**Hand-over note: trough-deck battery transfer cart, 50 t**

The customer overhauls rolls, pipes and pressure vessels, and equips its own field workshops. Round loads are now chocked on flat trailers and moved by forklift, which is slow and has damaged shells. It wants a trackless battery cart with a trough in its deck. The volume is 20 a year.

**Load**
- 50 t, proof tested at 62.5 t.
- Loads lie centred along the trough, 2.4 to 5.4 m long. The largest shells are 3,280 mm across and must lie on a matching curve.
- The flat deck beside the trough must stand 800 mm above the floor, level with the existing staging.

**Site**
- Level indoor concrete, with ridges up to 10 mm.
- The parking bay takes 7.2 m by 4.2 m over everything.
- The cart must turn round inside a 12 m circle, laden.
- The crane that loads empty carts onto lorries lifts 12.5 t.

**Duty**
- At least 17 m/min laden, and four hours of laden travel on one charge.
- Recharged within 12 hours from a 400 V, 16 A three-phase socket.
- The customer's spares and technicians cover 72 V systems with 15 kW of installed drive power. Keep to both.
- Battery ventilation to EN 62485-3.

**Operation**
- One person walks with the cart and controls it by cable or from a distance.
- It must stop within 0.3 m of travel after an emergency stop, and stop for obstacles in its path in either direction.
- A dead cart must be towable out of the way.
- The customer's own fitters do the maintenance, on site.

**Cost and our shop**
This is a middle-priced machine: it has to last, but nobody will pay for refinement. We are a plate and welding shop. Our laser table takes 2,500 by 1,250 mm, and our lathe can't swing anything as large as a wheel.

**Design reasoning**

**What the load asks of the floor and frame**

I budget 9.5 t for the cart, but size its wheels for 10.4 t in case the plate work comes out heavy. Laden, that is 60.4 t or 593 kN, an average of 148 kN at each of four wheel stations. Rolling on polyurethane takes about 2% of it, 12 kN. The worst load for the frame is the shortest one, 50 t on the middle 2.4 m.

**Where wheels can stand under a trough**

The trough has a radius of 1,640 mm to suit the largest shell. It wraps 60 degrees, which makes it 1,640 wide and 220 deep, with edges that rise at 30 degrees. Its underside is 568 mm above the floor, so a 600 mm wheel can't stand beneath it. Small wheels could, but many would be needed, and they take ridges badly. I put 600 mm wheels at the four corners, in side beams between a girder and the skirt.

**Turning 60 t on the spot**

Four fixed wheels would have to scrub sideways. At a friction of 0.5 that takes 4 × 0.5 × 148 kN × 1.825 m = 540 kN m, far beyond 15 kW of drives. Powered turntables would work, but add two steering drives and their controls. I choose two fixed drive wheels, 2,860 mm apart, which steer by their speed difference, and two free swivels with 260 mm of trail.

Each swivel has two wheels, each 160 mm wide, that turn separately. One wide wheel would double the scrub. With twins I estimate 3.8 kN m to swing a laden swivel at rest, or 15 kN at its trail. Two of them, 3.91 m from the drive axle, take 2 × 15 × 3.91 = 117 kN m, and rolling brings it to about 128. The twist of the wide drive tyres, up to 7.6 kN m each, could make it 143. The drives give 2 × 15.6 / 0.3 × 1.43 = 149 kN m at their peak. Single wide wheels would need over 230.

The twins sweep a radius of about 580 mm. They pass through an arch in the girder and clear the flange at the skirt's foot by about 14 mm. Each slewing ring bears 148 kN and 148 × 0.26 = 38.5 kN m.

**Torque at the drive wheels**

Each wheel has a 7.5 kW, 72 V motor, which gives 47.7 N m at 1,500 rpm. A 64:1 planetary reducer and a 31/14 chain stage make 142:1. At 89% efficiency the wheel gets 6.0 kN m, or 20 kN at the tread. Two give 40 kN against 12 kN of rolling, at 20 m/min.

A reducer in line with the wheel would be simpler, but would see the full 15.6 kN m peak, and this size is rated 12.5. Behind the chain it sees 15.6 × 14/31 = 7.0 kN m, or 7.2 with the chain's losses. The triplex 28B chain then pulls 15.6 / 0.22 = 71 kN, about a seventh of its 530 kN strength.

The reducer hangs by its feet under a slotted pad, and slides to tension the chain. The motors reach inboard under the trough and leave 190 mm between their tails. A 60 N m spring-applied brake sits on each motor.

**Wheels, axles and bearings**

A drive wheel bears most when the swivels trail away from it: 593 × 2.345 / 4.17 / 2 = 167 kN, on a 340 mm tyre rated 212. A twin pair bears 148 of its 200. Each drive wheel turns on two spherical roller bearings, the twins on sealed ball bearings. All run on fixed 120 mm axles of 42CrMo4, pushed in through a hole in the side plate and held by a keeper plate.

**A frame from small plates**

With the swivels trailing outward, the bending moment is 490.5 × 1.825 × 2.345 / 4.17 − 490.5 × 2.4 / 8 = 356 kN m. At mid-length, two girders and two side plates, each 12.7 thick and about 650 deep, have a modulus of 4 × 12.7 × 650² / 6 = 3.6 million mm³. That is 100 MPa without any help from deck or flanges. The swivels' arches weaken the girders further back. For the whole frame I estimate up to 135 MPa apart from local peaks, so S235 will do except at the swivel pads, where girders, bulkheads, side plates and deck plates are of S355. A small roll bears only on the trough's lowest line, so a keel runs there between the cross webs.

The laser table settles the seams: five trough plates of 1,200 mm, and side and deck plates butt-welded from lengths. Thicker pads and forks are plasma cut from S355. Welding pulls these faces out of true, so the axle bosses are bored in line and the slewing ring seats faced afterwards.

The skirt stands 120 mm up except at the lobes, which would leave room for a foot. An apron of stiff rubber, 10 mm thick, closes that gap all round, down to the lobes' 25 mm. Along the sides it is bolted to the skirt, and comes off to let jacks in. At the ends it is bolted to a rail welded under the skirt, which also bridges the opening for the cabinet.

Forty drive cores and eighty twin cores a year suit sand casting in ductile iron. They are milled and ground, as our lathe can't swing them. Sleeves and bearing caps are small enough to turn.

**Energy, charging and gas**

Laden travel draws about 5.3 kW. Thirty-six sealed lead cells of 2 V and 500 Ah, 400 Ah of it usable, hold 28.8 kWh, or 5.4 hours. Lithium would save mass, but the 1.08 t of lead fits the crane's limit and costs less. Eighteen cells stand in each side beam under a flush hatch, beside 146 cm² of vents.

The 60 A charger has a box of its own outside the equipment end, with a fan. The length limit allows it, and it keeps mains voltage out of the frame.

**Controls and cables**

A key selects pendant or radio. Two stop chains, one in each pole of the 24 V supply, run through both end buttons, the pendant and, when it is selected, the radio. Breaking either opens the line contactor and drops the brakes. Ultrasonic sensors look out at each end, one at the equipment end and three at the plain end.

The 95 mm² battery leads run in steel conduit, and enter the cabinet through glands, plus by way of the isolator. One lug of each is crimped after threading. Motors, reducers, chains, tyres, bearings, slewing rings, controllers and switchgear are bought.

**Building it and getting back in**

The frame is welded upside down on its deck, machined and painted. Swivels go in first, then wheels, drives and chains, then cabinet, charger box, cells and cables, and the apron last.

A lift-out hatch over each drive gives access to the chain tensioners and to a lever that frees the brake for towing. The raised lever keeps the hatch from closing, so it can't be forgotten.

**Check against the brief**

- 50 t: met by calculation for tyres and main frame on a level floor. The forks are to be gauged under load.
- 62.5 t proof load: met by calculation, and to be tested. A drive tyre then bears 201 of 212 kN, a twin pair 179 of 200. I estimate local peaks of 205 MPa at 50 t where the frame joins the swivel pads. The proof load could bring these to 205 × 62.5 / 50 = 256 MPa, past the 235 MPa yield of S235, so the frame plates that meet there are of S355, and that corner gets strain gauges. Elsewhere it makes 135 × 62.5 / 50 = 169 MPa.
- Loads 2.4 to 5.4 m long, shells of 3,280 mm: met for loads that bear evenly, with a 6 m trough of 1,640 radius. No more than 20 t may lie on the overhangs beyond the last cross members. An even load of 5.4 m puts 4.7 t there, but one that rests on its ends 25 t, so the buyer must be asked whether any does.
- Deck at 800 mm: met unladen. The tyres' give is to be measured.
- Bay of 7.2 by 4.2 m: met, 6.37 by 3.79 m over beacons, door handle and lifting lugs.
- 12 m circle: met for space, 10.3 m about the drive axle. Turning from rest when laden isn't shown: it may need 143 of 149 kN m, a thin margin, to be tested. If it fails, a 13-tooth pinion would give 160, at 18.5 m/min.
- 12.5 t crane: met, at 9.5 t estimated and 10.4 t at the heavy end.
- 10 mm ridges: not shown for the tyres' loads, and to be tested laden. The side plates' lobes and the apron clear the floor by 25 mm.
- 17 m/min: met, 20.
- Four hours laden: 5.4 calculated, to be tested.
- 12-hour recharge from 16 A: 400 / 60 = 6.7 hours plus topping up, at 9 A. To be tested.
- 72 V and 15 kW: met.
- EN 62485-3: 146 cm² of vents a bay, which suit 146 / 28 / (0.05 × 18) = 5.8 A. Not shown until the maker states the cells' gassing current, and to be tested with it.
- Cable or remote control: met.
- Stop within 0.3 m: the brakes give 57 kN, which stops 60.4 t in about 0.06 m. Closing time and the rotors' inertia add to that. To be tested.
- Obstacles in its path: missed at the corners. The sensors don't cover the full width or the flanks, so the operator must watch the way. Safety laser scanners must replace them before the first cart is delivered, to cover the full width ahead and, in a turn, the flanks; their places round the charger box have to be worked out, and they cost more.
- Towing: to be tested. Both brakes can be freed by hand, but a tow pulls the lifting lugs across their thickness and turns the gears backwards. At 6 kN a lug, rolling bends them to 20 MPa; the gears' drag has to be added.
- Maintenance on site: met only in part. Chains and their tensioners are reached from above, and axles draw out sideways, but the motors and brakes under the trough are reached from below, with the cart jacked up. For that the girders have seats for four stands, 1,195 mm to either side of mid-length, as nobody may work under jacks alone. Each is good for half the cart's 10.4 t: 51 kN on 100 mm of the girder's web makes 51,000 / (100 × 12.7) = 40 MPa. The seats take stand heads up to 75 mm across, and the jacks lift the girders beside them. Wheels go out below too, at a lift of over 480 mm, for which jacks and stands have to be chosen.
- Middle price: not costed, which must be done before release.
- Built to last: the welds at the swivel pads, with their 205 MPa, still need a fatigue sum for the customer's yearly trips, as S355 doesn't help there.

Two weak spots remain. The wheels have no suspension. If one lost the floor, a diagonal pair would carry 296 kN each, beyond its tyres. Whether tyres and frame give enough on a 10 mm ridge has to be worked out before release; if not, the swivels need a rocking beam. And the charger box stands out 260 mm beyond the skirt, 130 mm up, so a foot can still get under the box, though the apron keeps it from the wheels. A rubber strip under the box's edge must close that gap before delivery.

The model doesn't have two of these changes yet: it still has ultrasonic sensors in place of laser scanners, and no strip under the charger box.

design.py (build123d, millimetres) builds the pieces and their assembly, and ends with product, the parts list, where each made piece names the folder of its shop programs. Its other words: bodies: what moves as one, the first standing still; joins: how the copies of a body hold; joints: a tree, each at 0 in the pose drawn; couples: gears, screws, belts and cables; rolls: how it runs on the floor; cables: drawn only; order: each copy with the way it comes from, and how far; show: about six seconds of the product at work; along: threaded on before the wire is fixed; carries: the load of its use; yearly: how many are made in a year; spec: the ratings, loads, sizes and flows of such a product; drives: what moves each axis; tools: tool points with their payload; harnesses: wires and cables with their ends, holds and runs, cut to length. Part 1 of 6:

FILE: design.py
"""Battery transfer cart for 50 t, with a trough deck: two chain-driven wheels steer it, two twin-wheel swivels follow."""
import math
from collections import namedtuple
from functools import cache

from build123d import *


# ---------------------------------------------------------------- stock plate
T2, T3, T5, T6, T10, T13, T19, T25, T38 = 1.9, 3.04, 4.76, 6.35, 9.53, 12.7, 19.05, 25.4, 38.1
SIDES = (1, -1)  # left, right; or equipment end, plain end
COARSE = {3: 0.5, 4: 0.7, 5: 0.8, 6: 1, 8: 1.25, 10: 1.5, 12: 1.75, 16: 2, 20: 2.5, 24: 3}
FINE = 1.5  # pitch of glands, buttons and sensors

# ---------------------------------------------------------------- deck and skirt
LENGTH, WIDTH, DECK_Z, SKIRT_Z = 6000, 3600, 800, 120
EAVES = 8  # the deck stands out over the skirt
SIDE_Y, END_X, UNDER_Z = WIDTH / 2 - EAVES, LENGTH / 2 - EAVES, DECK_Z - T10
SIDE_IN, END_IN = SIDE_Y - T13, END_X - T13
TROUGH_R, TROUGH_HALF = 1640, 30
TROUGH_W, TROUGH_DEEP = 2 * TROUGH_R * math.sin(math.radians(TROUGH_HALF)), TROUGH_R * (1 - math.cos(math.radians(TROUGH_HALF)))
TROUGH_AXIS_Z = DECK_Z - TROUGH_DEEP + TROUGH_R
DECK_EDGE = TROUGH_W / 2
DECK_W = WIDTH / 2 - DECK_EDGE
TROUGH_PLATES, DECK_SEAM, SIDE_SEAM, END_SEAM, GIRDER_SEAM = 5, 800, 600, 1200, 900  # butt welds ground flush, for a table of 2500 x 1250
DECK_X, DECK_Y = (LENGTH / 2 + DECK_SEAM) / 2, DECK_EDGE + DECK_W / 2
FILM_W, FILM_T = 100, 0.5
NAME_L, NAME_H, NAME_T, NAME_Z = 135, 75, 0.91, 685
NAME_PLATES = [(-2805, -1), (2525, -1), (-2805, 1), (-2545, 1)]  # x, side

# ---------------------------------------------------------------- wheel stations in the side plates
AXLE_X, AXLE_Z = 1825, 300
LOBE_R, AXLE_PORT = 275, 135
SLIT_W, ARC_R = 16, 220
ANGLE_SLIT = (230, 375, 50, 155)  # inner end, corner, height of the flat leg, top
SIGHT_L, SIGHT_H, SIGHT_UP = 205, 62, 222
LUG_H, LUG_OUT, LUG_R, LUG_EYE = 155, 55, 48, 42
APRON_T, APRON_Z, APRON_TOP, APRON_BOLT_Z = 10, AXLE_Z - LOBE_R, 175, 155  # rubber strips keep feet out from under the skirt
APRON_X, APRON_Y = [75, 400, 750, 1100, 1400, 1825, 2250, 2600, 2940], [435 * k for k in range(-4, 5)]  # their bolts, along a side and across an end
APRON_RAIL = 40  # the end strips hang on a rail under the skirt, clear of cabinet and charger box
APRON_RAIL_Z = SKIRT_Z - APRON_RAIL / 2

# ---------------------------------------------------------------- the ends
STOP_Z, BEACON_Z, SENSOR_Z, SENSOR_PITCH = 515, 435, 310, 435
STOP_PORT, SENSOR_PORT, BUTTON_HOLE = 46, 80, 22.3  # IEC 60947-5-1 panel hole
BEACON_U = {1: 0, -1: -110}  # with the stop button over it; to the right, as seen from outside
SENSORS = {1: [0], -1: [-SENSOR_PITCH, 0, SENSOR_PITCH]}
PANEL_SPAN = {1: (-80, 480), -1: (-510, 510)}
PANEL_Z0, PANEL_Z1 = 250, 555
JUNCTION_AT, JUNCTION_EARS, JUNCTION_PORT = (220, 440), 70, 30
CLIPS, CLIP_SCREW, CLIP_T, CLIP_UP = [(-200, 470), (-300, 470)], 10, 2, 4.2
RADIO_AT, RADIO_EARS = (400, 400), 70
RECESS_Y0, RECESS_Y1, RECESS_Z, RECESS_R = -960, -145, 555, 15
LINTEL_Z, LINTEL_TOP, LINTEL_FOOT, LINTEL_LAP, LINTEL_R = 532, 620, 330, 55, 60
WINDOW_Y, WINDOW_Z, WINDOW_W, WINDOW_H = -1500, 375, 215, 185
POCKET_W, POCKET_H, POCKET_DEEP, POCKET_LIP = 250, 270, 140, 45
ISOLATOR_AT, ISOLATOR_EARS, ISOLATOR_POST, ISOLATOR_H, POCKET_GLAND = (-30, 30), 52, 22, 60, (60, -60)
SELECTOR_AT, GAUGE_AT, FITTING_DEEP = (-45, -50), (10, -50), 45
HANDSET, HOLSTER_AT, HOLSTER_H, HOLSTER_WALL, HOLSTER_SCREWS = (60, 156, 44), (48, -80), 80, 3, [(-15, -15), (15, -15)]  # the radio's transmitter

# ---------------------------------------------------------------- frame under the deck
# No more than 20 t of it may lie on the two overhangs beyond the last cross members.
FLANGE_T = 20
WEB_Z = SKIRT_Z + FLANGE_T
GIRDER_IN = 828
GIRDER_Y, GIRDER_OUT = GIRDER_IN + T13 / 2, GIRDER_IN + T13
GIRDER_FLANGE, SIDE_FLANGE, CROSS_FLANGE = 120, 50, 60
BATTERY_X, BAY_X0, BAY_X1 = 500, 1195, 2195  # cross members
STAND_X, STAND_W, STAND_BORE = BAY_X0, 110, 80  # seats under the girders, each for a stand that bears 51 kN
TRAIL, SWIVEL_BAY, ARCH_W, ARCH_Z = 260, 1220, 1000, 620  # the swivels' wheels swing through an arch in each girder
SWIVEL_X = -AXLE_X - TRAIL
REAR_X0, REAR_X1 = SWIVEL_X + SWIVEL_BAY / 2, SWIVEL_X - SWIVEL_BAY / 2
CROSS_X = [BATTERY_X, BAY_X0, BAY_X1, -BATTERY_X, REAR_X0, REAR_X1]
BAY_X, BAY_L, BAY_END = (BAY_X0 + BAY_X1) / 2, BAY_X1 - BAY_X0 - T13, BAY_X1 + T13 / 2
BEAM_Y, BEAM_W, WEB_H = (GIRDER_OUT + SIDE_IN) / 2, SIDE_IN - GIRDER_OUT, UNDER_Z - WEB_Z
GIRDER_FLANGE_L, REAR_FLANGE_L = BAY_X1 - REAR_X0 + CROSS_FLANGE, END_IN + REAR_X1 + CROSS_FLANGE / 2
CROSS_FLANGE_L = 2 * GIRDER_Y - GIRDER_FLANGE
BAY_FLANGE_Y = GIRDER_Y + GIRDER_FLANGE / 2
BAY_FLANGE_L = SIDE_IN - SIDE_FLANGE - BAY_FLANGE_Y
SNIPE = 20  # corners cut away over the welds that pass
RIB_X, RIB_H, RIB_LOW = 170, 600, 360  # the inner ribs stay under the conduit
CONDUIT_D, CONDUIT_WALL, CONDUIT_HOLE = 33.7, 4.5, 36
MAIN_Y, MAIN_Z, MAIN_X0, MAIN_X1 = 944, 700, 475, 2790
SERIES_Z, SERIES_Y = 545, 860
SIGNAL_X0, SIGNAL_X1, SIGNAL_Y, SIGNAL_Z = -2735, 2260, -60, 490
CROSS_HOLE_Y, CROSS_HOLE_Z, CROSS_HOLE_D = 520, 385, 200
KEEL_Z, KEEL_H, END_KEEL = DECK_Z - TROUGH_DEEP - T13, 240, (480, 30)  # an end keel's length, and its height at the tip
KEEL_BAYS = {"Middle keel": (-BATTERY_X, BATTERY_X), "Short keel": (BATTERY_X, BAY_X0), "Long keel": (BAY_X0, BAY_X1),
             "Rear keel": (REAR_X0, -BATTERY_X), "Swivel keel": (REAR_X1, REAR_X0)}
BRIDGE_D, BRIDGE_SPAN, BRIDGE_OUT, BRIDGE_R, BRIDGE_Z, BRIDGE_Y = 10, 120, 130, 20, 480, (570, -1120)  # cables are tied to these

# ---------------------------------------------------------------- wheels; z runs along the axle, inboard
DRIVE_Y, SWIVEL_Y = 1430, 1180
TYRE_D, TYRE_W, TYRE_SEAT, BAND_T = 2 * AXLE_Z, 340, 480, 10
RIM_D, RIM_BORE = TYRE_SEAT + 0.5, 446  # pressed on so, a drive tyre holds 65 kN m
BAND_BORE = RIM_D - 0.1  # the tyre's band is drawn as the rim has stretched it
HUB_L, HUB_D, HUB_BORE, CORE_WEB, CORE_RIB, CORE_FILLET, CORE_DRAFT = 280, 268, 195, 24, 20, 8, 1.5
AXLE_D, BEARING_D, BEARING_W, BEARING_Z = 120, 215, 58, 72  # bearing 22224; z of its inner face
BEARING_SEAT = BEARING_D - 0.05  # P7, as the outer rings turn
AXLE_PLAY, AXLE_EDGE, LEAD_IN, FUNNEL = 0.03, 2, 1, 3  # a funnel leads the axle into each boss and sleeve
BEARING_OUT = BEARING_Z + BEARING_W
CAP_T, CAP_PCD, CAP_SCREWS, CAP_PLAY = 16, 242, 8, 0.2
SLEEVE_D, SLEEVE_COLLAR, SEAL_D, SEAL_W = 140, (HUB_BORE - 2, 16), 170, 12
GREASE_Z, GREASE_D, GREASE_ROOM = -60, 6, (128, 22)  # the axle's cross hole, and the recess round it in the centre sleeve
BOSS_NEAR, BOSS_FAR, BOSS_L, BOSS_D, BOSS_FLANGE, BOSS_FLANGE_T = 180, 400, 56, 230, 250, 18
BOSS_BORE = AXLE_D + 0.1  # each pair is bored in line after welding
SHIM_D, SHIM_T, END_PLAY = 150, 3, 0.2  # each pack is picked from 0 to 6 thick, to suit the welded gap and to line up the chain
KEEPER_Z, KEEPER_L, KEEPER_H, KEEPER_EDGE, KEEPER_SLOT, AXLE_NOSE, AXLE_TAIL = BOSS_NEAR + BOSS_L, 150, 65, 45, 13.2, 22, 32
KEEPER_BOLTS, AXLE_END = [(-45, -80), (45, -80)], -KEEPER_Z - AXLE_NOSE
RIB_OUT = SIDE_IN - DRIVE_Y - BOSS_NEAR - BOSS_FLANGE_T - T13
RIB_IN = DRIVE_Y - BOSS_FAR - BOSS_FLANGE_T - T13 - GIRDER_OUT

# ---------------------------------------------------------------- swivels
# Each has two wheels that turn separately, which halves the scrub: laden and at rest it takes 3.8 kN m, or 15 kN at the trail, to swing one.
# Its ring bears 148 kN and 39 kN m, which count as 620 kN of its 970.
TWIN_W, TWIN_GAP, BALL_W, BALL_D = 160, 10, 40, 28.6  # bearing 6224-2RS
TWIN_Z, BALL_Z = (TWIN_W + TWIN_GAP) / 2, TWIN_W / 2 - BALL_W
FORK_TOP, FORK_TOP_R, FORK_CHEEK, FORK_R, FORK_WEB_X, FORK_WEB_H = 480, 50, 410, 150, 175, 130
FORK_GAP = 2 * (BOSS_NEAR + BOSS_FLANGE_T)
RING_D, RING_BORE, RING_H, RING_STEP, RING_TRACK, RING_BALL = 448, 262, 70, 10, 355, 25  # slewing ring 010.25.355.12, JB/T 2300
RING_OUTER_PCD, RING_INNER_PCD, RING_BOLTS, RING_HOLE, RING_THREAD, RING_PLAY = 412, 298, 20, 18, 36, 0.1
SEAT_T, PAD_SEAT, FORK_SEAT = 12, (510, 340), (354, 200)  # welded-on rings, outside and bore; they are faced from 19.05 after welding
SWIVEL_PAD_CORNERS = (250, 125, 400)  # cut away: along and across at the girder, both ways at the side plate
RING_Z = UNDER_Z - T38 - SEAT_T - RING_H  # the pad lies against the deck
FORK_Z = RING_Z - SEAT_T - T38

# ---------------------------------------------------------------- drives
PITCH, ROLLER, CHAIN_INSIDE, CHAIN_INNER, CHAIN_PIN, CHAIN_W, CHAIN_H, STRAND, TOOTH_W = 44.45, 27.94, 30.99, 46.58, 15.9, 184.3, 37.08, 59.56, 28.8  # ISO 606 28B-3
STRANDS, TEETH_W = (-STRAND, 0, STRAND), 2 * STRAND + TOOTH_W
LINKS, WHEEL_TEETH, PINION_TEETH, REDUCER_RATIO = 52, 31, 14, 64
WHEEL_PR, PINION_PR = (PITCH / 2 / math.sin(math.pi / n) for n in (WHEEL_TEETH, PINION_TEETH))


def chain_layout():
    """Centre distance, the runs' lean in degrees, and one run's length in pitches."""
    centres = LINKS * PITCH / 4
    for _ in range(20):
        lean = math.asin((WHEEL_PR - PINION_PR) / centres)
        run = (LINKS - WHEEL_TEETH * (0.5 + lean / math.pi) - PINION_TEETH * (0.5 - lean / math.pi)) / 2
        centres = run * PITCH / math.cos(lean)
    return centres, math.degrees(lean), run


CENTRES, CHAIN_LEAN, CHAIN_RUN = chain_layout()
PAD_Z, PAD_X1, PAD_W, TAKE_UP = 570, 2835, 280, (-5, 25)  # the reducer's travel takes up 2% of chain wear
SHAFT_DROP, FOOT_T, FOOT_X, FOOT_HALF, FOOT_MID, FOOT_PITCH, FOOT_WASHER = 225, 55, 160, 195, 200, 120, 4  # the reducer hangs by its feet
PAD_TOP, REDUCER_Z = PAD_Z + T19, PAD_Z - SHAFT_DROP
CHAIN_SLOPE = math.degrees(math.asin((REDUCER_Z - AXLE_Z) / CENTRES))
REDUCER_X = AXLE_X + CENTRES * math.cos(math.radians(CHAIN_SLOPE))
CARRIER_D, CARRIER_Z, CARRIER_PILOT, CARRIER_NOSE, CARRIER_PCD, CARRIER_SCREWS = 368, 212, 292, 6, 328, 16
SPROCKET_WEB, SPROCKET_BORE, SPROCKET_RECESS = 30, 276, 360  # the bearing cap passes the bore
SPROCKET_Z = CARRIER_Z + TEETH_W / 2
CHAIN_Y = DRIVE_Y - SPROCKET_Z
PAD_Y, HANGER_Y, HANGER_TOP = CHAIN_Y - FOOT_MID, 1068, 750
CHAIN_GATE_W, CHAIN_GATE_Z, CHAIN_GATE_R = 236, 545, 40
SPLINE = (10, 92, 102, 14)  # ISO 14: count, root, outside, width
OUT_D, OUT_TIP, OUT_SHOULDER, PINION_RECESS = 120, -48, TEETH_W / 2, 126
PINION_FACE = OUT_TIP - 0.1  # the end washer springs onto the shaft, and so presses the hub
CASE_FRONT, CASE_SPLIT, CASE_BACK, END_WASHER_D, END_WASHER_T = 110, 420, 520, 120, 12
CASE_STEPS = [(280, 300), (350, 385), (295, 440), (245, 490)]  # diameter and end of the bearing housing and of each stage
CLAMP_W, CLAMP_T, CLAMP_NOSE, DRAW_GAP, DRAW_LUG = 50, 50, 280, 45, (30, 60, 50)
SERVICE_X, SERVICE_Y, SERVICE_L, SERVICE_W, SERVICE_PLUG = 2590, 1095, 700, 480, 280  # a flush hatch of 25 kg lies over each drive
MOTOR_D, MOTOR_L, MOTOR_FLANGE, MOTOR_FLANGE_T, MOTOR_PCD, MOTOR_SHAFT = 230, 420, 300, 16, 265, 38  # IEC 132 B5
MOTOR_KEY, MOTOR_KEY_Z, BRAKE_KEY, BRAKE_KEY_Z = (10, 8, 63, 5), -42, (8, 7, 22, 4), MOTOR_L + 15
MOTOR_POST_X, MOTOR_POST_Y, MOTOR_POST_Z = 140, 35, 330
BRAKE_D, BRAKE_L, BRAKE_PCD, BRAKE_BORE, BRAKE_LEAD_Z = 165, 66.3, 145, 30, 55
YOKE_Z, YOKE_PIN, YOKE_ARM, YOKE_SWING = MOTOR_L + 32, 10, 200, 6  # the brake's own hand release
RELEASE_Z, RELEASE_OUT, RELEASE_CRANK, RELEASE_ARM, RELEASE_EARS, RELEASE_SWING = 700, 35, 19, 180, 42, 105  # the lever that pulls it, over centre at the end
WIRE_PORT, GIRDER_PORT_Z, HANGER_PORT_Z = 40, 648, 684  # for the wire between the two
ENCODER_Z, ENCODER_D, ENCODER_L, ENCODER_BORE, ENCODER_EARS, ENCODER_EAR_T = MOTOR_L + BRAKE_L + T5, 58, 38, 12, 36, 4

# ---------------------------------------------------------------- battery
BAY_Y = 1310
CELL_W, CELL_L, CELL_H, POST_Y, POST_H, COLUMNS, ROWS = 137, 198, 400, 50, 20, 6, 3
COLUMN, ROW = CELL_W + 1, CELL_L + 1
COLUMN_X = [(i - (COLUMNS - 1) / 2) * COLUMN for i in range(COLUMNS)]
CELL_Z = WEB_Z + T5
POST_Z, END_POST = CELL_Z + CELL_H + POST_H, ROW + POST_Y
SHORT_LINK, LINK_W = ROW - 2 * POST_Y, 30
LUG_T, TAG_T = 3, 0.8  # a cable lug and a small ring tag under their screws
TRAY_L, TRAY_W, TRAY_LIP, TRAY_END_H = 2 * BATTERY_X - T13, ROWS * ROW + 1, 50, 300
HOLD_W, HOLD_T, HOLD_BOLT, HOLD_WASHER = 40, 12, TRAY_W / 2 + 35, 2
HOLD_X, NUT_STRIP = [-2 * COLUMN, 0, 2 * COLUMN], (600, 25, 12)  # a tapped strip under each lip of the tray
CELL_COVER, COVER_POST_H, COVER_POST_Y = (830, 620, 5), 40, 200  # an insulating sheet over the links
HATCH_L, HATCH_W, HATCH_R, HATCH_GAP = 920, 800, 30, 1.5
LEDGE_W, LEDGE_T, LEDGE_LAP = 65, 12, 35
HATCH_SCREW_X, HATCH_SCREW_Y = (-380, 0, 380), 380
LEDGE_X, LEDGE_Y = (v / 2 - LEDGE_LAP + LEDGE_W / 2 for v in (HATCH_L, HATCH_W))
HATCH_RIB, HATCH_RIB_X = (700, 10, 60), 150
GAS_L, GAS_W, GAS_PITCH, GAS_Y = 90, 14, 115, 447  # 146 cm2 a bay let the charging gas out (EN 62485-3); rain falls past the tray
GAS_VENTS = [((k - (count - 1) / 2) * GAS_PITCH, s * GAS_Y) for s, count in ((1, 8), (-1, 4)) for k in range(count)]

# ---------------------------------------------------------------- control cabinet
CAB_X, CAB_Y, CAB_Z, CAB_W, CAB_H, CAB_DEEP, LIP = 2735, -520, 325, 640, 400, 240, 25  # the middle of its back
COVER_SCREWS = [(u, v * (CAB_H / 2 - 14)) for u in (-280, 0, 280) for v in SIDES]
LOUVRE_L, LOUVRE_W, LOUVRE_H, LOUVRES, LOUVRE_PITCH = 340, 20, 8, 7, 42
CAB_HANGER, CAB_HANGER_U, CAB_BOLT_X = (125, 30, 40), 270, (2850, 2920)
# On the mounting plate u runs to the left and v up, from its middle
PLATE_W, PLATE_H, TERMINAL_H = 590, 340, 80
PLATE_SCREWS = [(u * 282, v * 150) for u in SIDES for v in SIDES]
CONTROL_U, CONTROL_V, CONTROL_L, CONTROL_H = 90, 85, 200, 160
CONTROL_SCREWS = [(u * 90, v * 72) for u in SIDES for v in SIDES]
B_PLUS, B_MINUS, M_U, M_V, SOCKET_V, SOCKET_H = -75, -25, 60, 50, 22, 38  # on a controller
CHARGE_RETURN_V, CONVERTER_H, CONVERTER_BLOCK, COIL_H = -55, 42, 32, 35
CONTACTOR_U, BUS_V, CONTACTOR_POST, CONTACTOR_EARS = -70, -115, 25, 50
FUSE_U, FUSE_EARS, CHARGE_V, AUX_V = -190, 38, 55, 85
CONVERTER_AT, CONVERTER_EARS = (-190, 15), 60
RESISTOR_AT, RESISTOR_L, RESISTOR_H, RESISTOR_EARS, RESISTOR_EAR_T, PRECHARGE_V = (-95, -35), 50, 16, [(-19.85, -10.7), (19.85, 10.7)], 2.5, -30
BOARD_AT, BOARD_L, BOARD_W, BOARD_T, BOARD_UP = (-170, 108), 190, 110, 1.6, 9
BOARD_SCREWS = [(u * (BOARD_L / 2 - 5), v * (BOARD_W / 2 - 5)) for u in (-1, 0, 1) for v in SIDES]
KEYS = ["START", "FWD", "REV", "LEFT", "RIGHT", "SLOW"]
BOARD_PLUGS = {  # the nets on each header, from pin 1; no two headers are of one size. The stop chains run +24V, S1 to S4, SAFE, and 0V, T1 to T3, SAFE_0
    "J1": ["24V_IN", "0V"],
    "J2": ["S2", "S3", "T2", "T3", "PENDANT", *KEYS],
    "J3": ["+24V", "0V", "S4", "SAFE", "T3", "SAFE_0", "RADIO", *KEYS],
    "J4": ["+24V", "0V", "+24V", "S1", "0V", "T1", "ALARM", "CLEAR_F"],
    "J5": ["+24V", "0V", "S1", "S2", "T1", "T2", "ALARM", "CLEAR_R", None, None],
    "J6": ["S3", None, None, "S4"],
    "J7": ["RUN", "SAFE_0", "START", "OPEN", None, None],
    "J8": ["+24V", "0V", "RUN", "L_FWD", "L_REV", "SLOW", "L_BEND", "OPEN", "READY"],
    "J9": ["+24V", "0V", "RUN", "R_FWD", "R_REV", "SLOW", "R_BEND", "READY", "ON", None, None, None],
    "J10": ["S4", "SAFE", "T3", "SAFE_0", "SAFE", "PENDANT", "RADIO"]}
BUS_W, BUS_T = 25, 6
GLANDS = {12: (15, 21, 5.6), 16: (19, 23, 9), 20: (25, 27, 10.1), 25: (30, 30, 15.5)}  # thread: across flats, height, cable
LEFT_GLANDS = {"left plus": (20, 94, 135), "left minus": (20, 94, 35), "right plus": (20, 94, -35), "right minus": (20, 94, -135),
               **{f"{hand} {name}": (12, 46, s * CONTROL_V + k * 30) for hand, s in (("left", 1), ("right", -1)) for name, k in (("brake", 1), ("thermistor", 0), ("encoder", -1))},
               "minus": (25, 102, 85), "charge": (25, 160, -85), "rear": (16, 150, 165), "front": (16, 150, 115), "radio": (16, 150, 55)}  # thread, depth, height
RIGHT_GLANDS = {"plus": (25, 102, BUS_V), "pendant": (16, 145, 125), "selector": (16, 110, 70)}

# ---------------------------------------------------------------- charger box
BOX_Y, BOX_Z, BOX_W, BOX_H, BOX_DEEP, DOOR_DEEP, DOOR_GAP = 1325, 452, 730, 645, 240, 19, 1
BOX_BOLTS = [(u * 225, v * 250) for u in SIDES for v in SIDES]
BOX_GLANDS = {"box out": (25, 77, 255), "mains": (16, 188, -70)}
ENTRY_Y, ENTRY_Z = 905, 395  # where the charging lead enters the end plate
INLET_AT, INLET_EARS, INLET_L, INLET_D = (188, 150), 42, 180, 66
VENT_AT, VENT_L, VENT_W, VENT_H, VENTS, VENT_PITCH, VENT_PANEL = (130, -200), 140, 14, 7, 7, 24, (170, 220)
COLLAR_IN, COLLAR_H, GASKET_W, GASKET_T = 11, 14, 12, 6  # the collar squeezes the door's gasket by a third, and keeps the shut door from lifting
BOX_DRAINS = [(x, s * 335) for x in (20, 220) for s in SIDES]
HINGE_D, HINGE_L, HINGE_V, LOCK_U, LOCK_V, CAM_DEEP = 12, 60, 220, -305, 100, 32
CATCH_L, CATCH_FLAT, RAMP_L, RAMP_ANGLE = 30, 36, 24, 14
CHARGER, CHARGER_X, CHARGER_U, CHARGER_UP = (150, 400, 330), 125, 50, 20
CHARGER_FEET = [(x * 55, u * 215) for x in SIDES for u in SIDES]
CHARGER_POSTS, INTERLOCK_AT, MAINS_AT = [(-35, -150), (15, -150)], (-10, -100), (45, 250)
FAN_W, FAN_H, FAN_BORE, FAN_HUB, FAN_PITCH, FAN_LEAD_AT, FAN_OUTLET_AT = 180, 60, 172, 80, 152, (0, -30), (5, 170)  # it covers one vent's slots from inside
FAN_SCREWS = [(u * FAN_PITCH / 2, v * FAN_PITCH / 2) for u in SIDES for v in SIDES]
SIDE_STUDS = [(-1, 90, -20), (-1, 75, 110), (1, 170, 260)]  # earth studs for the mains, the frame's bond and the door's: side, depth, height
FRAME_STUD, DOOR_STUD, STUD_PORT, STUD_FLANGE = (-260, 110), (290, 100), 50, 3
PENDANT_AT, PENDANT_TURN, PENDANT_L, PENDANT_W, PENDANT_H, BOOT_L = (2740, -1040), -15, 320, 70, 50, 85


# ================================================================ features that many pieces share
Holes = namedtuple("Holes", "plane spots d depth tap pitch sink ream", defaults=(0, 0, 0, False))  # drilled against the plane's normal; tap: the thread's depth
LOW, CUT = (Align.CENTER, Align.CENTER, Align.MIN), Mode.SUBTRACT
STANDING = (Align.CENTER, Align.MIN)


def round_bar(d, z0, z1, mode=Mode.ADD):
    with Locations((0, 0, z0)):
        Cylinder(d / 2, z1 - z0, align=LOW, mode=mode)


def block(length, width, z0, z1, mode=Mode.ADD):
    with Locations((0, 0, z0)):
        Box(length, width, z1 - z0, align=LOW, mode=mode)


def oblong(x0, x1, y0, y1, mode=Mode.ADD):
    with Locations(((x0 + x1) / 2, (y0 + y1) / 2)):
        Rectangle(x1 - x0, y1 - y0, mode=mode)


def bolt_circle(pcd, count, start=0):
    return [(pcd / 2 * math.cos(a), pcd / 2 * math.sin(a)) for a in (math.radians(start + k * 360 / count) for k in range(count))]


def top(z):
    return Plane.XY.offset(z)


def bottom(z):
    return Plane((0, 0, z), (1, 0, 0), (0, 0, -1))


def tapped(spots, d, t, pitch=0):
    """Threads right through a plate of thickness t."""
    return Holes(top(t), spots, d, t + 4 * (pitch or COARSE[d]), t + 2 * (pitch or COARSE[d]), pitch)


def fixture_holes(pcd, t):
    """Threads by which a welded-in seat and the machine that finishes it are bolted together."""
    return Holes(top(t), bolt_circle(pcd, 4), 8, t + 6, min(t + 3, 27))


def core_size(h):
    return round(h.d - (h.pitch or COARSE[h.d]), 1) if h.tap else h.d


def drill(*sets):
    """Drills, taps and countersinks the piece that is being built."""
    for h in sets:
        core = core_size(h)
        with Locations(*[h.plane.location * Pos(*spot) for spot in h.spots]):
            round_bar(core, -h.depth, 0, CUT)
            with Locations((0, 0, -h.depth - 0.3 * core)):
                Cone(0, core / 2, 0.3 * core, align=LOW, mode=CUT)
            if h.tap:
                round_bar(h.d, -h.tap, 0, CUT)
            if h.sink:
                with Locations((0, 0, -h.sink / 2)):
                    Cone(0, h.sink / 2, h.sink / 2, align=LOW, mode=CUT)


def folded(middle, t):
    """Section of a sheet folded along this middle line, with an inside radius of one thickness."""
    with BuildSketch() as section:
        with BuildLine() as line:
            FilletPolyline(*middle, radius=1.5 * t)
        for edge in line.edges():
            sides = [[edge @ k + (edge % k).rotate(Axis.Z, way) * t / 2 for k in (0, 0.5, 1)] for way in (90, -90)]
            with BuildLine():
                for side in sides:
                    ThreePointArc(*side) if edge.geom_type == GeomType.CIRCLE else Line(side[0], side[2])
                for k in (0, 2):
                    Line(sides[0][k], sides[1][k])
            make_face(section.pending_edges[-4:])
    return section.sketch


def half_section(*points):
    """Half the section of a round piece, as (diameter, z)."""
    with BuildSketch(Plane.XZ) as half:
        Polygon(*[(d / 2, z) for d, z in points], align=None)
    return half.sketch


def hexagon(flats, z):
    with BuildSketch(top(z)) as outline:
        RegularPolygon(flats / 2, 6, major_radius=False)
    return outline.sketch


def trough_cut(y=0):
    """Takes the trough out of a cross plate whose origin lies on the floor."""
    with Locations((y, TROUGH_AXIS_Z)):
        Circle(TROUGH_R + T13, mode=CUT)


# ================================================================ deck and skirt
def trough_bevel(y):
    """Undercuts a deck plate's edge, so that it butts on the trough's."""
    split(bisect_by=Plane((0, y, T10), (1, 0, 0), Vector(0, 1, 0).rotate(Axis.X, TROUGH_HALF)))


@cache
def make_deck_plate(side=0):
    """side: left (1) or right (-1) at the equipment end; 0 at the plain end."""
    with BuildPart() as plate:
        with BuildSketch():
            Rectangle(LENGTH / 2 - DECK_SEAM, DECK_W)
            if side:
                with Locations((side * (SERVICE_X - DECK_X), SERVICE_Y - DECK_Y)):  # way to the chain, its tensioners and the brake release
                    RectangleRounded(SERVICE_L + 2 * HATCH_GAP, SERVICE_W + 2 * HATCH_GAP, HATCH_R + HATCH_GAP, mode=CUT)
        extrude(amount=T10)
        trough_bevel(-DECK_W / 2)
    return plate.part


@cache
def make_hatch_deck():
    with BuildPart() as plate:
        with BuildSketch():
            oblong(-DECK_SEAM, DECK_SEAM, DECK_EDGE - BAY_Y, WIDTH / 2 - BAY_Y)
            RectangleRounded(HATCH_L + 2 * HATCH_GAP, HATCH_W + 2 * HATCH_GAP, HATCH_R + HATCH_GAP, mode=CUT)  # way to the cells
            with Locations(*GAS_VENTS):
                SlotOverall(GAS_L, GAS_W, mode=CUT)
        extrude(amount=T10)
        trough_bevel(DECK_EDGE - BAY_Y)
    return plate.part


HATCH_HOLES = [Holes(top(T10), [(x, s * HATCH_SCREW_Y) for s in SIDES for x in HATCH_SCREW_X], 9, T10 + 2, sink=18),
               tapped([(s * HATCH_SCREW_X[-1], 0) for s in SIDES], 10, T10)]  # for eye bolts to lift it, plugged in use
SERVICE_HOLES = [tapped([(s * SERVICE_PLUG, 0) for s in SIDES], 10, T10)]
HATCHES = {"Hatch": (HATCH_L, HATCH_W, HATCH_HOLES), "Service hatch": (SERVICE_L, SERVICE_W, SERVICE_HOLES)}


@cache
def make_hatch(name):
    length, width, holes = HATCHES[name]
    with BuildPart() as hatch:
        with BuildSketch():
            RectangleRounded(length, width, HATCH_R)
        extrude(amount=T10)
        drill(*holes)
    return hatch.part


@cache
def make_trough_plate():
    length = LENGTH / TROUGH_PLATES
    with BuildPart() as plate:
        with BuildSketch(Plane.YZ):
            with BuildLine():
                face = CenterArc((0, TROUGH_R), TROUGH_R, -90 - TROUGH_HALF, 2 * TROUGH_HALF)
                back = CenterArc((0, TROUGH_R), TROUGH_R + T13, -90 - TROUGH_HALF, 2 * TROUGH_HALF)
                Line(face @ 0, back @ 0)
                Line(face @ 1, back @ 1)
            make_face()
        extrude(amount=length / 2, both=True)
    return plate.part


SIDE_PLATE_HOLES = [tapped([(x - AXLE_X, APRON_BOLT_Z - AXLE_Z) for x in APRON_X if x > SIDE_SEAM], 10, T13)]
SIDE_MIDDLE_HOLES = [tapped([(s * x, APRON_BOLT_Z - SKIRT_Z) for s in SIDES for x in APRON_X if x < SIDE_SEAM], 10, T13)]


@cache
def make_side_plate():
    """One wheel station, about its axle; +x is toward the cart's end."""
    inner, corner, low, high = ANGLE_SLIT
    with BuildPart() as plate:
        with BuildSketch():
            oblong(SIDE_SEAM - AXLE_X, END_X - AXLE_X, SKIRT_Z - AXLE_Z, UNDER_Z - AXLE_Z)
            Circle(LOBE_R)
            Circle(AXLE_PORT / 2, mode=CUT)
            with Locations((0, SIGHT_UP)):
                RectangleRounded(SIGHT_L, SIGHT_H, 7, mode=CUT)
            with BuildLine(mode=Mode.PRIVATE):
                arc = CenterArc((0, 0), ARC_R, 180, 180)
            SlotArc(arc, SLIT_W, mode=CUT)
            with Locations(*[(s * (inner + corner) / 2, low) for s in SIDES]):
                SlotCenterToCenter(corner - inner, SLIT_W, mode=CUT)
            with Locations(*[(s * corner, (low + high) / 2) for s in SIDES]):
                SlotCenterToCenter(high - low, SLIT_W, rotation=90, mode=CUT)
        extrude(amount=T13)
        drill(*SIDE_PLATE_HOLES)
    return plate.part


@cache
def make_side_middle():
    with BuildPart() as plate:
        with BuildSketch():
            Rectangle(2 * SIDE_SEAM, UNDER_Z - SKIRT_Z, align=STANDING)
        extrude(amount=T13)
        drill(*SIDE_MIDDLE_HOLES)
    return plate.part


APRONS = {  # its two ends, its top and its bolts; a side has two strips, which meet at mid-length
    "Side apron": (0, END_X, APRON_TOP, [(x, APRON_BOLT_Z) for x in APRON_X]),
    "End apron": (-SIDE_Y, SIDE_Y, SKIRT_Z, [(y, APRON_RAIL_Z) for y in APRON_Y])}


@cache
def make_apron(name):
    """y is the height over the floor."""
    start, end, high, bolts = APRONS[name]
    with BuildPart() as strip:
        with BuildSketch():
            oblong(start, end, APRON_Z, high)
            with Locations(*bolts):
                Circle(5.5, mode=CUT)
        extrude(amount=APRON_T)
    return strip.part


@cache
def make_lifting_lug():
    """About its eye; it is welded on along x = -LUG_OUT."""
    foot = Vector(-LUG_OUT, LUG_R - LUG_H)
    toe = foot + Vector(10, 0)
    touch = (toe.normalized() * LUG_R).rotate(Axis.Z, math.degrees(math.acos(LUG_R / toe.length)))
    with BuildPart() as lug:
        with BuildSketch():
            with BuildLine():
                Polyline((0, LUG_R), (-LUG_OUT, LUG_R), foot, toe, touch)
                ThreePointArc(touch, (LUG_R, 0), (0, LUG_R))
            make_face()
            Circle(LUG_EYE / 2, mode=CUT)
        extrude(amount=T25)
    return lug.part


def panel_screws(end):
    u0, u1 = PANEL_SPAN[end]
    return [(u, v) for u in (u0 + 15, 90, u1 - 15) for v in (PANEL_Z0 + 15, PANEL_Z1 - 15)]


def blind_inside(spots):
    """M5 threads in an end plate's inner face, that leave its outside whole."""
    return Holes(bottom(0), [(u, -v) for u, v in spots], 5, 9, 7)


WING_W, WING_Y = SIDE_IN - END_SEAM, (SIDE_IN + END_SEAM) / 2
POCKET_SCREWS = [(u * (POCKET_W / 2 + 30), v * (POCKET_H / 2 - 20)) for u in SIDES for v in SIDES]
END_HOLES = {-1: [blind_inside(panel_screws(-1))],
             1: [blind_inside(panel_screws(1)), tapped([(BOX_Y + u, BOX_Z + v) for u, v in BOX_BOLTS if u < 0], 10, T13), tapped([(ENTRY_Y, ENTRY_Z)], 25, T13, FINE)]}
WING_HOLES = {"plain": [], "window": [blind_inside([(WINDOW_Y + WING_Y + u, WINDOW_Z + v) for u, v in POCKET_SCREWS])],
              "charger": [tapped([(BOX_Y - WING_Y + u, BOX_Z + v) for u, v in BOX_BOLTS if u > 0], 10, T13)]}


@cache
def make_end_plate(end):
    """Seen from outside; y is the height over the floor."""
    with BuildPart() as plate:
        with BuildSketch():
            oblong(-END_SEAM, END_SEAM, SKIRT_Z, UNDER_Z)
            trough_cut()
            for spots, d in (([(BEACON_U[end], STOP_Z)], STOP_PORT), ([(BEACON_U[end], BEACON_Z)], BUTTON_HOLE), ([(u, SENSOR_Z) for u in SENSORS[end]], SENSOR_PORT)):
                with Locations(*spots):
                    Circle(d / 2, mode=CUT)
            if end == 1:
                with Locations(((RECESS_Y0 + RECESS_Y1) / 2, 0)):
                    RectangleRounded(RECESS_Y1 - RECESS_Y0, 2 * RECESS_Z, RECESS_R, mode=CUT)
        extrude(amount=T13)
        drill(*END_HOLES[end])
    return plate.part


@cache
def make_wing(kind):
    with BuildPart() as plate:
        with BuildSketch():
            oblong(-WING_W / 2, WING_W / 2, SKIRT_Z, UNDER_Z)
            if kind == "window":
                with Locations((WINDOW_Y + WING_Y, WINDOW_Z)):
                    RectangleRounded(WINDOW_W, WINDOW_H, 8, mode=CUT)
        extrude(amount=T13)
        drill(*WING_HOLES[kind])
    return plate.part


@cache
def make_corner_film():
    with BuildPart() as film:
        with BuildSketch():
            Rectangle(FILM_W, UNDER_Z - APRON_TOP - 10, align=STANDING)
        extrude(amount=FILM_T)
    return film.part


@cache
def make_name_plate():
    with BuildPart() as plate:
        with BuildSketch():
            RectangleRounded(NAME_L, NAME_H, 4)
        extrude(amount=NAME_T)
    return plate.part


# ================================================================ frame under the deck
def lightening(spots, length, height):
    with Locations(*spots):
        RectangleRounded(length, height, 100, mode=CUT)


def conduit_hole(u, z):
    """The conduit lies on the hole's lower edge."""
    with Locations((u, z + (CONDUIT_HOLE - CONDUIT_D) / 2)):
        Circle(CONDUIT_HOLE / 2, mode=CUT)


@cache
def make_girder_middle():
    with BuildPart() as web:
        with BuildSketch():
            oblong(-GIRDER_SEAM, GIRDER_SEAM, WEB_Z, UNDER_Z)
            conduit_hole(COLUMN_X[0], SERIES_Z)
        extrude(amount=T13)
    return web.part


@cache
def make_girder_front():
    """About the wheel bay's middle; it is shallow over the reducer."""
    with BuildPart() as web:
        with BuildSketch():
            oblong(GIRDER_SEAM - BAY_X, BAY_END - BAY_X, WEB_Z, UNDER_Z)
            oblong(BAY_END - BAY_X, END_IN - BAY_X, PAD_TOP, UNDER_Z)
            with Locations((REDUCER_X - BAY_X, GIRDER_PORT_Z)):
                Circle(WIRE_PORT / 2, mode=CUT)
        extrude(amount=T13)
    return web.part


@cache
def make_girder_rear():
    """About the swivel's axis."""
    with BuildPart() as web:
        with BuildSketch():
            oblong(-END_IN - SWIVEL_X, -GIRDER_SEAM - SWIVEL_X, WEB_Z, UNDER_Z)
            RectangleRounded(ARCH_W, 2 * ARCH_Z, ARCH_Z - AXLE_Z, mode=CUT)
        extrude(amount=T13)
    return web.part


@cache
def make_cross_web():
    with BuildPart() as web:
        with BuildSketch():
            oblong(-GIRDER_IN, GIRDER_IN, WEB_Z, UNDER_Z - SNIPE)
            trough_cut()
            with Locations(*[(s * CROSS_HOLE_Y, CROSS_HOLE_Z) for s in SIDES]):
                Circle(CROSS_HOLE_D / 2, mode=CUT)
            conduit_hole(SIGNAL_Y, SIGNAL_Z)
        extrude(amount=T13)
    return web.part


@cache
def make_keel(name):
    """Under the trough's lowest line, where a round load bears; y = 0 is its top edge."""
    x0, x1 = KEEL_BAYS[name]
    with BuildPart() as keel:
        with BuildSketch() as outline:
            Rectangle(x1 - x0 - T13, KEEL_H, align=(Align.CENTER, Align.MAX))
            chamfer(outline.vertices().group_by(Axis.Y)[-1], SNIPE)
            if name == "Middle keel":
                with Locations((COLUMN_X[0], 0)):
                    SlotCenterToCenter(2 * (KEEL_Z - SERIES_Z), CONDUIT_HOLE + 4, rotation=90, mode=CUT)
        extrude(amount=T13)
    return keel.part


@cache
def make_recess_lintel():
    """Behind the equipment end, it backs the thin neck between the recess and the trough."""
    with BuildPart() as lintel:
        with BuildSketch():
            oblong(10 - GIRDER_IN, RECESS_Y1 + LINTEL_LAP, LINTEL_Z, LINTEL_TOP)
            oblong(RECESS_Y1 - LINTEL_R, RECESS_Y1, LINTEL_Z - LINTEL_R, LINTEL_Z)
            with Locations((RECESS_Y1 - LINTEL_R, LINTEL_Z - LINTEL_R)):
                Circle(LINTEL_R, mode=CUT)
            oblong(RECESS_Y1, RECESS_Y1 + LINTEL_LAP, LINTEL_FOOT, LINTEL_Z)
            trough_cut()
        extrude(amount=T25)
    return lintel.part


@cache
def make_end_keel():
    """A bracket under the trough's overhang; x = 0 is the last cross web."""
    length, tip = END_KEEL
    with BuildPart() as keel:
        with BuildSketch():
            Polygon((0, -SNIPE), (0, -KEEL_H), (length, -tip), (length, 0), (SNIPE, 0), align=None)
        extrude(amount=T13)
    return keel.part


# The chain case, about the drive axle: a strip runs under the chain from end to end, between two walls
GUARD_HALF, GUARD_TOP, GUARD_LAND, GUARD_BACK, GUARD_FRONT, GUARD_DEEP, GUARD_HEEL, GUARD_TOE, GUARD_RISE = 102, 210, 6, -260, 825, 248, 125, 100, 15
GUARD_LINE = [(GUARD_BACK, GUARD_TOP), (GUARD_BACK, GUARD_HEEL - GUARD_DEEP), (GUARD_BACK + GUARD_HEEL, -GUARD_DEEP), (GUARD_TOE, -GUARD_DEEP),
              (GUARD_FRONT, (GUARD_FRONT - GUARD_TOE) * math.tan(math.radians(GUARD_RISE)) - GUARD_DEEP), (GUARD_FRONT, GUARD_TOP)]
GUARD_LUG, GUARD_BOLT_Y, GUARD_BOLT_Z = (80, 260), 165, 100
GUARD_BOLTS = [(u * GUARD_BOLT_Y, v * GUARD_BOLT_Z) for u in SIDES for v in SIDES]
CHAIN_WEB_HOLES = [tapped([(CHAIN_Y - BEAM_Y + y, AXLE_Z + z) for y, z in GUARD_BOLTS], 8, T13)]


@cache
def make_bulkhead(kind):
    """Across a side beam; +x is outboard, y the height over the floor."""
    with BuildPart() as web:
        with BuildSketch() as outline:
            oblong(-BEAM_W / 2, BEAM_W / 2, WEB_Z, UNDER_Z)
            chamfer(outline.vertices(), SNIPE)
            if kind != "swivel":
                conduit_hole(MAIN_Y - BEAM_Y, MAIN_Z)
            if kind == "battery":
                lightening([(0, WEB_Z + WEB_H / 2)], 520, 420)
            if kind == "chain":
                with Locations((CHAIN_Y - BEAM_Y, 0)):
                    RectangleRounded(CHAIN_GATE_W, 2 * CHAIN_GATE_Z, CHAIN_GATE_R, mode=CUT)
        extrude(amount=T13)
        if kind == "chain":
            drill(*CHAIN_WEB_HOLES)
    return web.part


LEDGE_HOLES = [tapped([(x, HATCH_SCREW_Y - LEDGE_Y) for x in HATCH_SCREW_X], 8, LEDGE_T)]
CLAMP_MID = (CLAMP_NOSE - FOOT_HALF) / 2
CLAMP_HOLES = [Holes(top(CLAMP_T), [(s * FOOT_X - CLAMP_MID, 0) for s in SIDES], 25, CLAMP_T + 2), Holes(Plane.YZ.offset(CLAMP_NOSE - CLAMP_MID), [(0, CLAMP_T / 2)], 20, 74, 66)]
SERVICE_LEDGE_X = SERVICE_L / 2 - LEDGE_LAP + LEDGE_W / 2
CAB_HANGER_X = END_IN - T25 - CAB_HANGER[0] / 2
FLAT_BARS = {  # length, width, height; holes
    "Girder flange": ((GIRDER_FLANGE_L, GIRDER_FLANGE, FLANGE_T), []),
    "Rear flange": ((REAR_FLANGE_L, GIRDER_FLANGE, FLANGE_T), []),
    "Side flange": ((2 * END_IN, SIDE_FLANGE, FLANGE_T), []),
    "Cross flange": ((CROSS_FLANGE_L, CROSS_FLANGE, FLANGE_T), []),
    "Bay flange": ((BAY_FLANGE_L, CROSS_FLANGE, FLANGE_T), []),
    "Long ledge": ((2 * LEDGE_X - LEDGE_W, LEDGE_W, LEDGE_T), LEDGE_HOLES),
    "Short ledge": ((2 * LEDGE_Y + LEDGE_W, 50, LEDGE_T), []),
    "Service ledge": ((SERVICE_W, LEDGE_W, LEDGE_T), []),
    "Hatch rib": (HATCH_RIB, []),
    "Clamp bar": ((FOOT_HALF + CLAMP_NOSE, CLAMP_W, CLAMP_T), CLAMP_HOLES),
    "Draw lug": (DRAW_LUG, [Holes(Plane.YZ.offset(DRAW_LUG[0] / 2), [(0, CLAMP_T / 2)], 22, DRAW_LUG[0] + 2)]),
    "Cabinet hanger": (CAB_HANGER, [Holes(bottom(0), [(x - CAB_HANGER_X, 0) for x in CAB_BOLT_X], 10, 28, 22)]),
    "Stand seat": ((STAND_W, STAND_W, T13), [Holes(top(T13), [(0, 0)], STAND_BORE, T13 + 2)]),
    "Apron rail": ((2 * SIDE_IN, APRON_RAIL, T13), [tapped([(y, 0) for y in APRON_Y], 10, T13)]),
}


@cache
def make_flat_bar(name):
    (length, width, height), holes = FLAT_BARS[name]
    with BuildPart() as bar:
        block(length, width, 0, height)
        drill(*holes)
    return bar.part


CONDUITS = {"Main conduit": MAIN_X1 - MAIN_X0, "Series conduit": 2 * SERIES_Y, "Signal conduit": SIGNAL_X1 - SIGNAL_X0}


@cache
def make_conduit(name):
    with BuildPart() as tube:
        with BuildSketch():
            Circle(CONDUIT_D / 2)
            Circle(CONDUIT_D / 2 - CONDUIT_WALL, mode=CUT)
        extrude(amount=CONDUITS[name])
    return tube.part


@cache
def make_cable_bridge():
    half = BRIDGE_SPAN / 2
    with BuildPart() as bridge:
        with BuildLine(Plane.XZ):
            FilletPolyline((-half, 0), (-half, BRIDGE_OUT), (half, BRIDGE_OUT), (half, 0), radius=BRIDGE_R)
        with BuildSketch():
            with Locations((-half, 0)):
                Circle(BRIDGE_D / 2)
        sweep()
    return bridge.part


@cache
def make_drive_cheek():
    with BuildPart() as cheek:
        with BuildSketch() as outline:
            oblong(BAY_X - AXLE_X - BAY_L / 2, BAY_X - AXLE_X + BAY_L / 2, WEB_Z - AXLE_Z, UNDER_Z - AXLE_Z)
            chamfer(outline.vertices(), SNIPE)
            Circle(BOSS_D / 2 + 0.3, mode=CUT)
        extrude(amount=T13)
    return cheek.part


@cache
def make_cheek_rib(width, height):
    with BuildPart() as rib:
        with BuildSketch() as outline:
            Rectangle(width, height, align=STANDING)
            chamfer(outline.vertices().group_by(Axis.Y)[0], SNIPE)
        extrude(amount=T13)
    return rib.part


HANGER_HOLES = [tapped([(s * RELEASE_EARS, RELEASE_Z) for s in SIDES], 8, T13)]


@cache
def make_pad_hanger():
    """A beam from the gate bulkhead to the end plate, about the reducer."""
    with BuildPart() as web:
        with BuildSketch() as outline:
            oblong(BAY_END - REDUCER_X, END_IN - REDUCER_X, PAD_TOP, HANGER_TOP)
            chamfer(outline.vertices().group_by(Axis.Y)[0], SNIPE)
            with Locations((0, HANGER_PORT_Z)):
                Circle(WIRE_PORT / 2, mode=CUT)
        extrude(amount=T13)
        drill(*HANGER_HOLES)
    return web.part


@cache
def make_reducer_pad():
    with BuildPart() as pad:
        with BuildSketch():
            oblong(BAY_END - REDUCER_X, PAD_X1 - REDUCER_X, -PAD_W / 2, PAD_W / 2)
            with Locations((sum(TAKE_UP) / 2, 0)), GridLocations(2 * FOOT_X, FOOT_PITCH, 2, 2):
                SlotCenterToCenter(TAKE_UP[1] - TAKE_UP[0], 26, mode=CUT)  # the reducer slides to tension the chain
        extrude(amount=T19)
    return pad.part


OUTER_RING_BOLTS, INNER_RING_BOLTS = (bolt_circle(pcd, RING_BOLTS, 180 / RING_BOLTS) for pcd in (RING_OUTER_PCD, RING_INNER_PCD))
SWIVEL_PAD_HOLES = [tapped(OUTER_RING_BOLTS, 16, T38)]
FORK_TOP_HOLES = [Holes(top(T38), INNER_RING_BOLTS, RING_HOLE, T38 + 2),
                  Holes(top(T38), [(-RING_OUTER_PCD / 2, 0)], 22, T38 + 2)]  # a key reaches each ring screw as the fork is turned
RING_SEATS = {  # blank; the step that centres the ring, as outside and bore; holes
    name: (blank, step, [Holes(top(T19), bolts, RING_HOLE, T19 + 2), fixture_holes(round(sum(step) / 2), T19)]) for name, blank, step, bolts in (
        ("Pad seat", PAD_SEAT, (PAD_SEAT[0], RING_D + RING_PLAY), OUTER_RING_BOLTS), ("Fork seat", FORK_SEAT, (RING_BORE - RING_PLAY, FORK_SEAT[1]), INNER_RING_BOLTS))}


@cache
def make_swivel_pad():
    """About the swivel's axis; +y is outboard."""
    half, inner, outer = (SWIVEL_BAY - T13) / 2, GIRDER_OUT - SWIVEL_Y, SIDE_IN - SWIVEL_Y
    long, short, large = SWIVEL_PAD_CORNERS
    side = [(half - long, inner), (half, inner + short), (half, outer - large), (half - large, outer)]
    with BuildPart() as pad:
        with BuildSketch():
            Polygon(*side, *[(-x, y) for x, y in reversed(side)], align=None)
            Circle(30, mode=CUT)  # vents the gap under the deck
        extrude(amount=T38)
        drill(*SWIVEL_PAD_HOLES)
    return pad.part


@cache
def make_ring_seat(name):
    blank, step, holes = RING_SEATS[name]
    with BuildPart() as seat:
        for (outside, bore), height in ((blank, SEAT_T), (step, T19)):
            with BuildSketch():
                Circle(outside / 2)
                Circle(bore / 2, mode=CUT)
            extrude(amount=height)
        drill(*holes)
    return seat.part


# ================================================================ forks and wheels
@cache
def make_fork_top():
    with BuildPart() as plate:
        with BuildSketch():
            RectangleRounded(FORK_TOP, FORK_TOP, FORK_TOP_R)
            Circle(30, mode=CUT)  # drain
        extrude(amount=T38)
        drill(*FORK_TOP_HOLES)
    return plate.part


@cache
def make_fork_cheek():
    high = FORK_Z - AXLE_Z
    rear, front = Vector(TRAIL - FORK_CHEEK / 2, high), Vector(TRAIL + FORK_CHEEK / 2, high - FORK_WEB_H - 15)
    touch = [(p.normalized() * FORK_R).rotate(Axis.Z, way * math.degrees(math.acos(FORK_R / p.length))) for p, way in ((rear, 1), (front, -1))]
    with BuildPart() as cheek:
        with BuildSketch():
            with BuildLine():
                Polyline(touch[1], front, (front.X, high), rear, touch[0])
                ThreePointArc(touch[0], (0, -FORK_R), touch[1])
            make_face()
            Circle(BOSS_D / 2 + 0.3, mode=CUT)
        extrude(amount=T25)
    return cheek.part


@cache
def make_fork_web():
    with BuildPart() as web:
        with BuildSketch() as outline:
            Rectangle(FORK_GAP, FORK_WEB_H, align=STANDING)
            chamfer(outline.vertices().group_by(Axis.Y)[-1], SNIPE)
        extrude(amount=T13)
    return web.part


def ring_outline(d, z0, z1, edge=LEAD_IN):
    """A plain outside with broken edges; a negative edge gives a bore with lead-ins."""
    return [(d - 2 * edge, z0), (d, z0 + abs(edge)), (d, z1 - abs(edge)), (d - 2 * edge, z1)]


def both_ends(half):
    return [(d, -z) for d, z in reversed(half)] + half


def cap_outline():
    """It seats on the hub, keeps the bearing's outer ring in and holds the seal."""
    low, floor, pilot = BEARING_OUT + CAP_PLAY - HUB_L / 2, CAP_T - SEAL_W - 0.5, BEARING_SEAT - 0.07
    return ([(pilot - 2, low), (pilot, low + 1), (pilot, 0), *ring_outline(HUB_D, 0, CAP_T)],
            [(HUB_BORE + 4, low), (HUB_BORE + 2, low + 1), (HUB_BORE + 2, -2), (SLEEVE_D + 6, -2), (SLEEVE_D + 6, floor), (SEAL_D, floor), (SEAL_D, CAP_T - 1.5), (SEAL_D + 1, CAP_T)])


def sleeve_outline(length):
    return ring_outline(SLEEVE_D, 0, length), ring_outline(BOSS_BORE, 0, length, -FUNNEL)


def centre_sleeve_outline():
    """Its collar keeps it in the middle of the hub until the axle is in."""
    (collar, wide), (room, deep) = SLEEVE_COLLAR, GREASE_ROOM
    return (both_ends([(collar, wide / 2), (SLEEVE_D, wide / 2), *ring_outline(SLEEVE_D, 0, BEARING_Z)[2:]]),
            both_ends([(BOSS_BORE, BEARING_Z - deep - 2 * FUNNEL), (room, BEARING_Z - deep), (room, BEARING_Z)]))

def boss_outline(stock=0):
    """stock: what is left a side in the bore until it is welded in."""
    return ([*ring_outline(BOSS_FLANGE, 0, BOSS_FLANGE_T)[:2], (BOSS_FLANGE, BOSS_FLANGE_T), (BOSS_D, BOSS_FLANGE_T), *ring_outline(BOSS_D, 0, BOSS_L)[2:]],
            ring_outline(BOSS_BORE - 2 * stock, 0, BOSS_L, -FUNNEL - stock))


NEAR_SHIM, FAR_SHIM = (boss - END_PLAY - SHIM_T for boss in (BOSS_NEAR, BOSS_FAR))
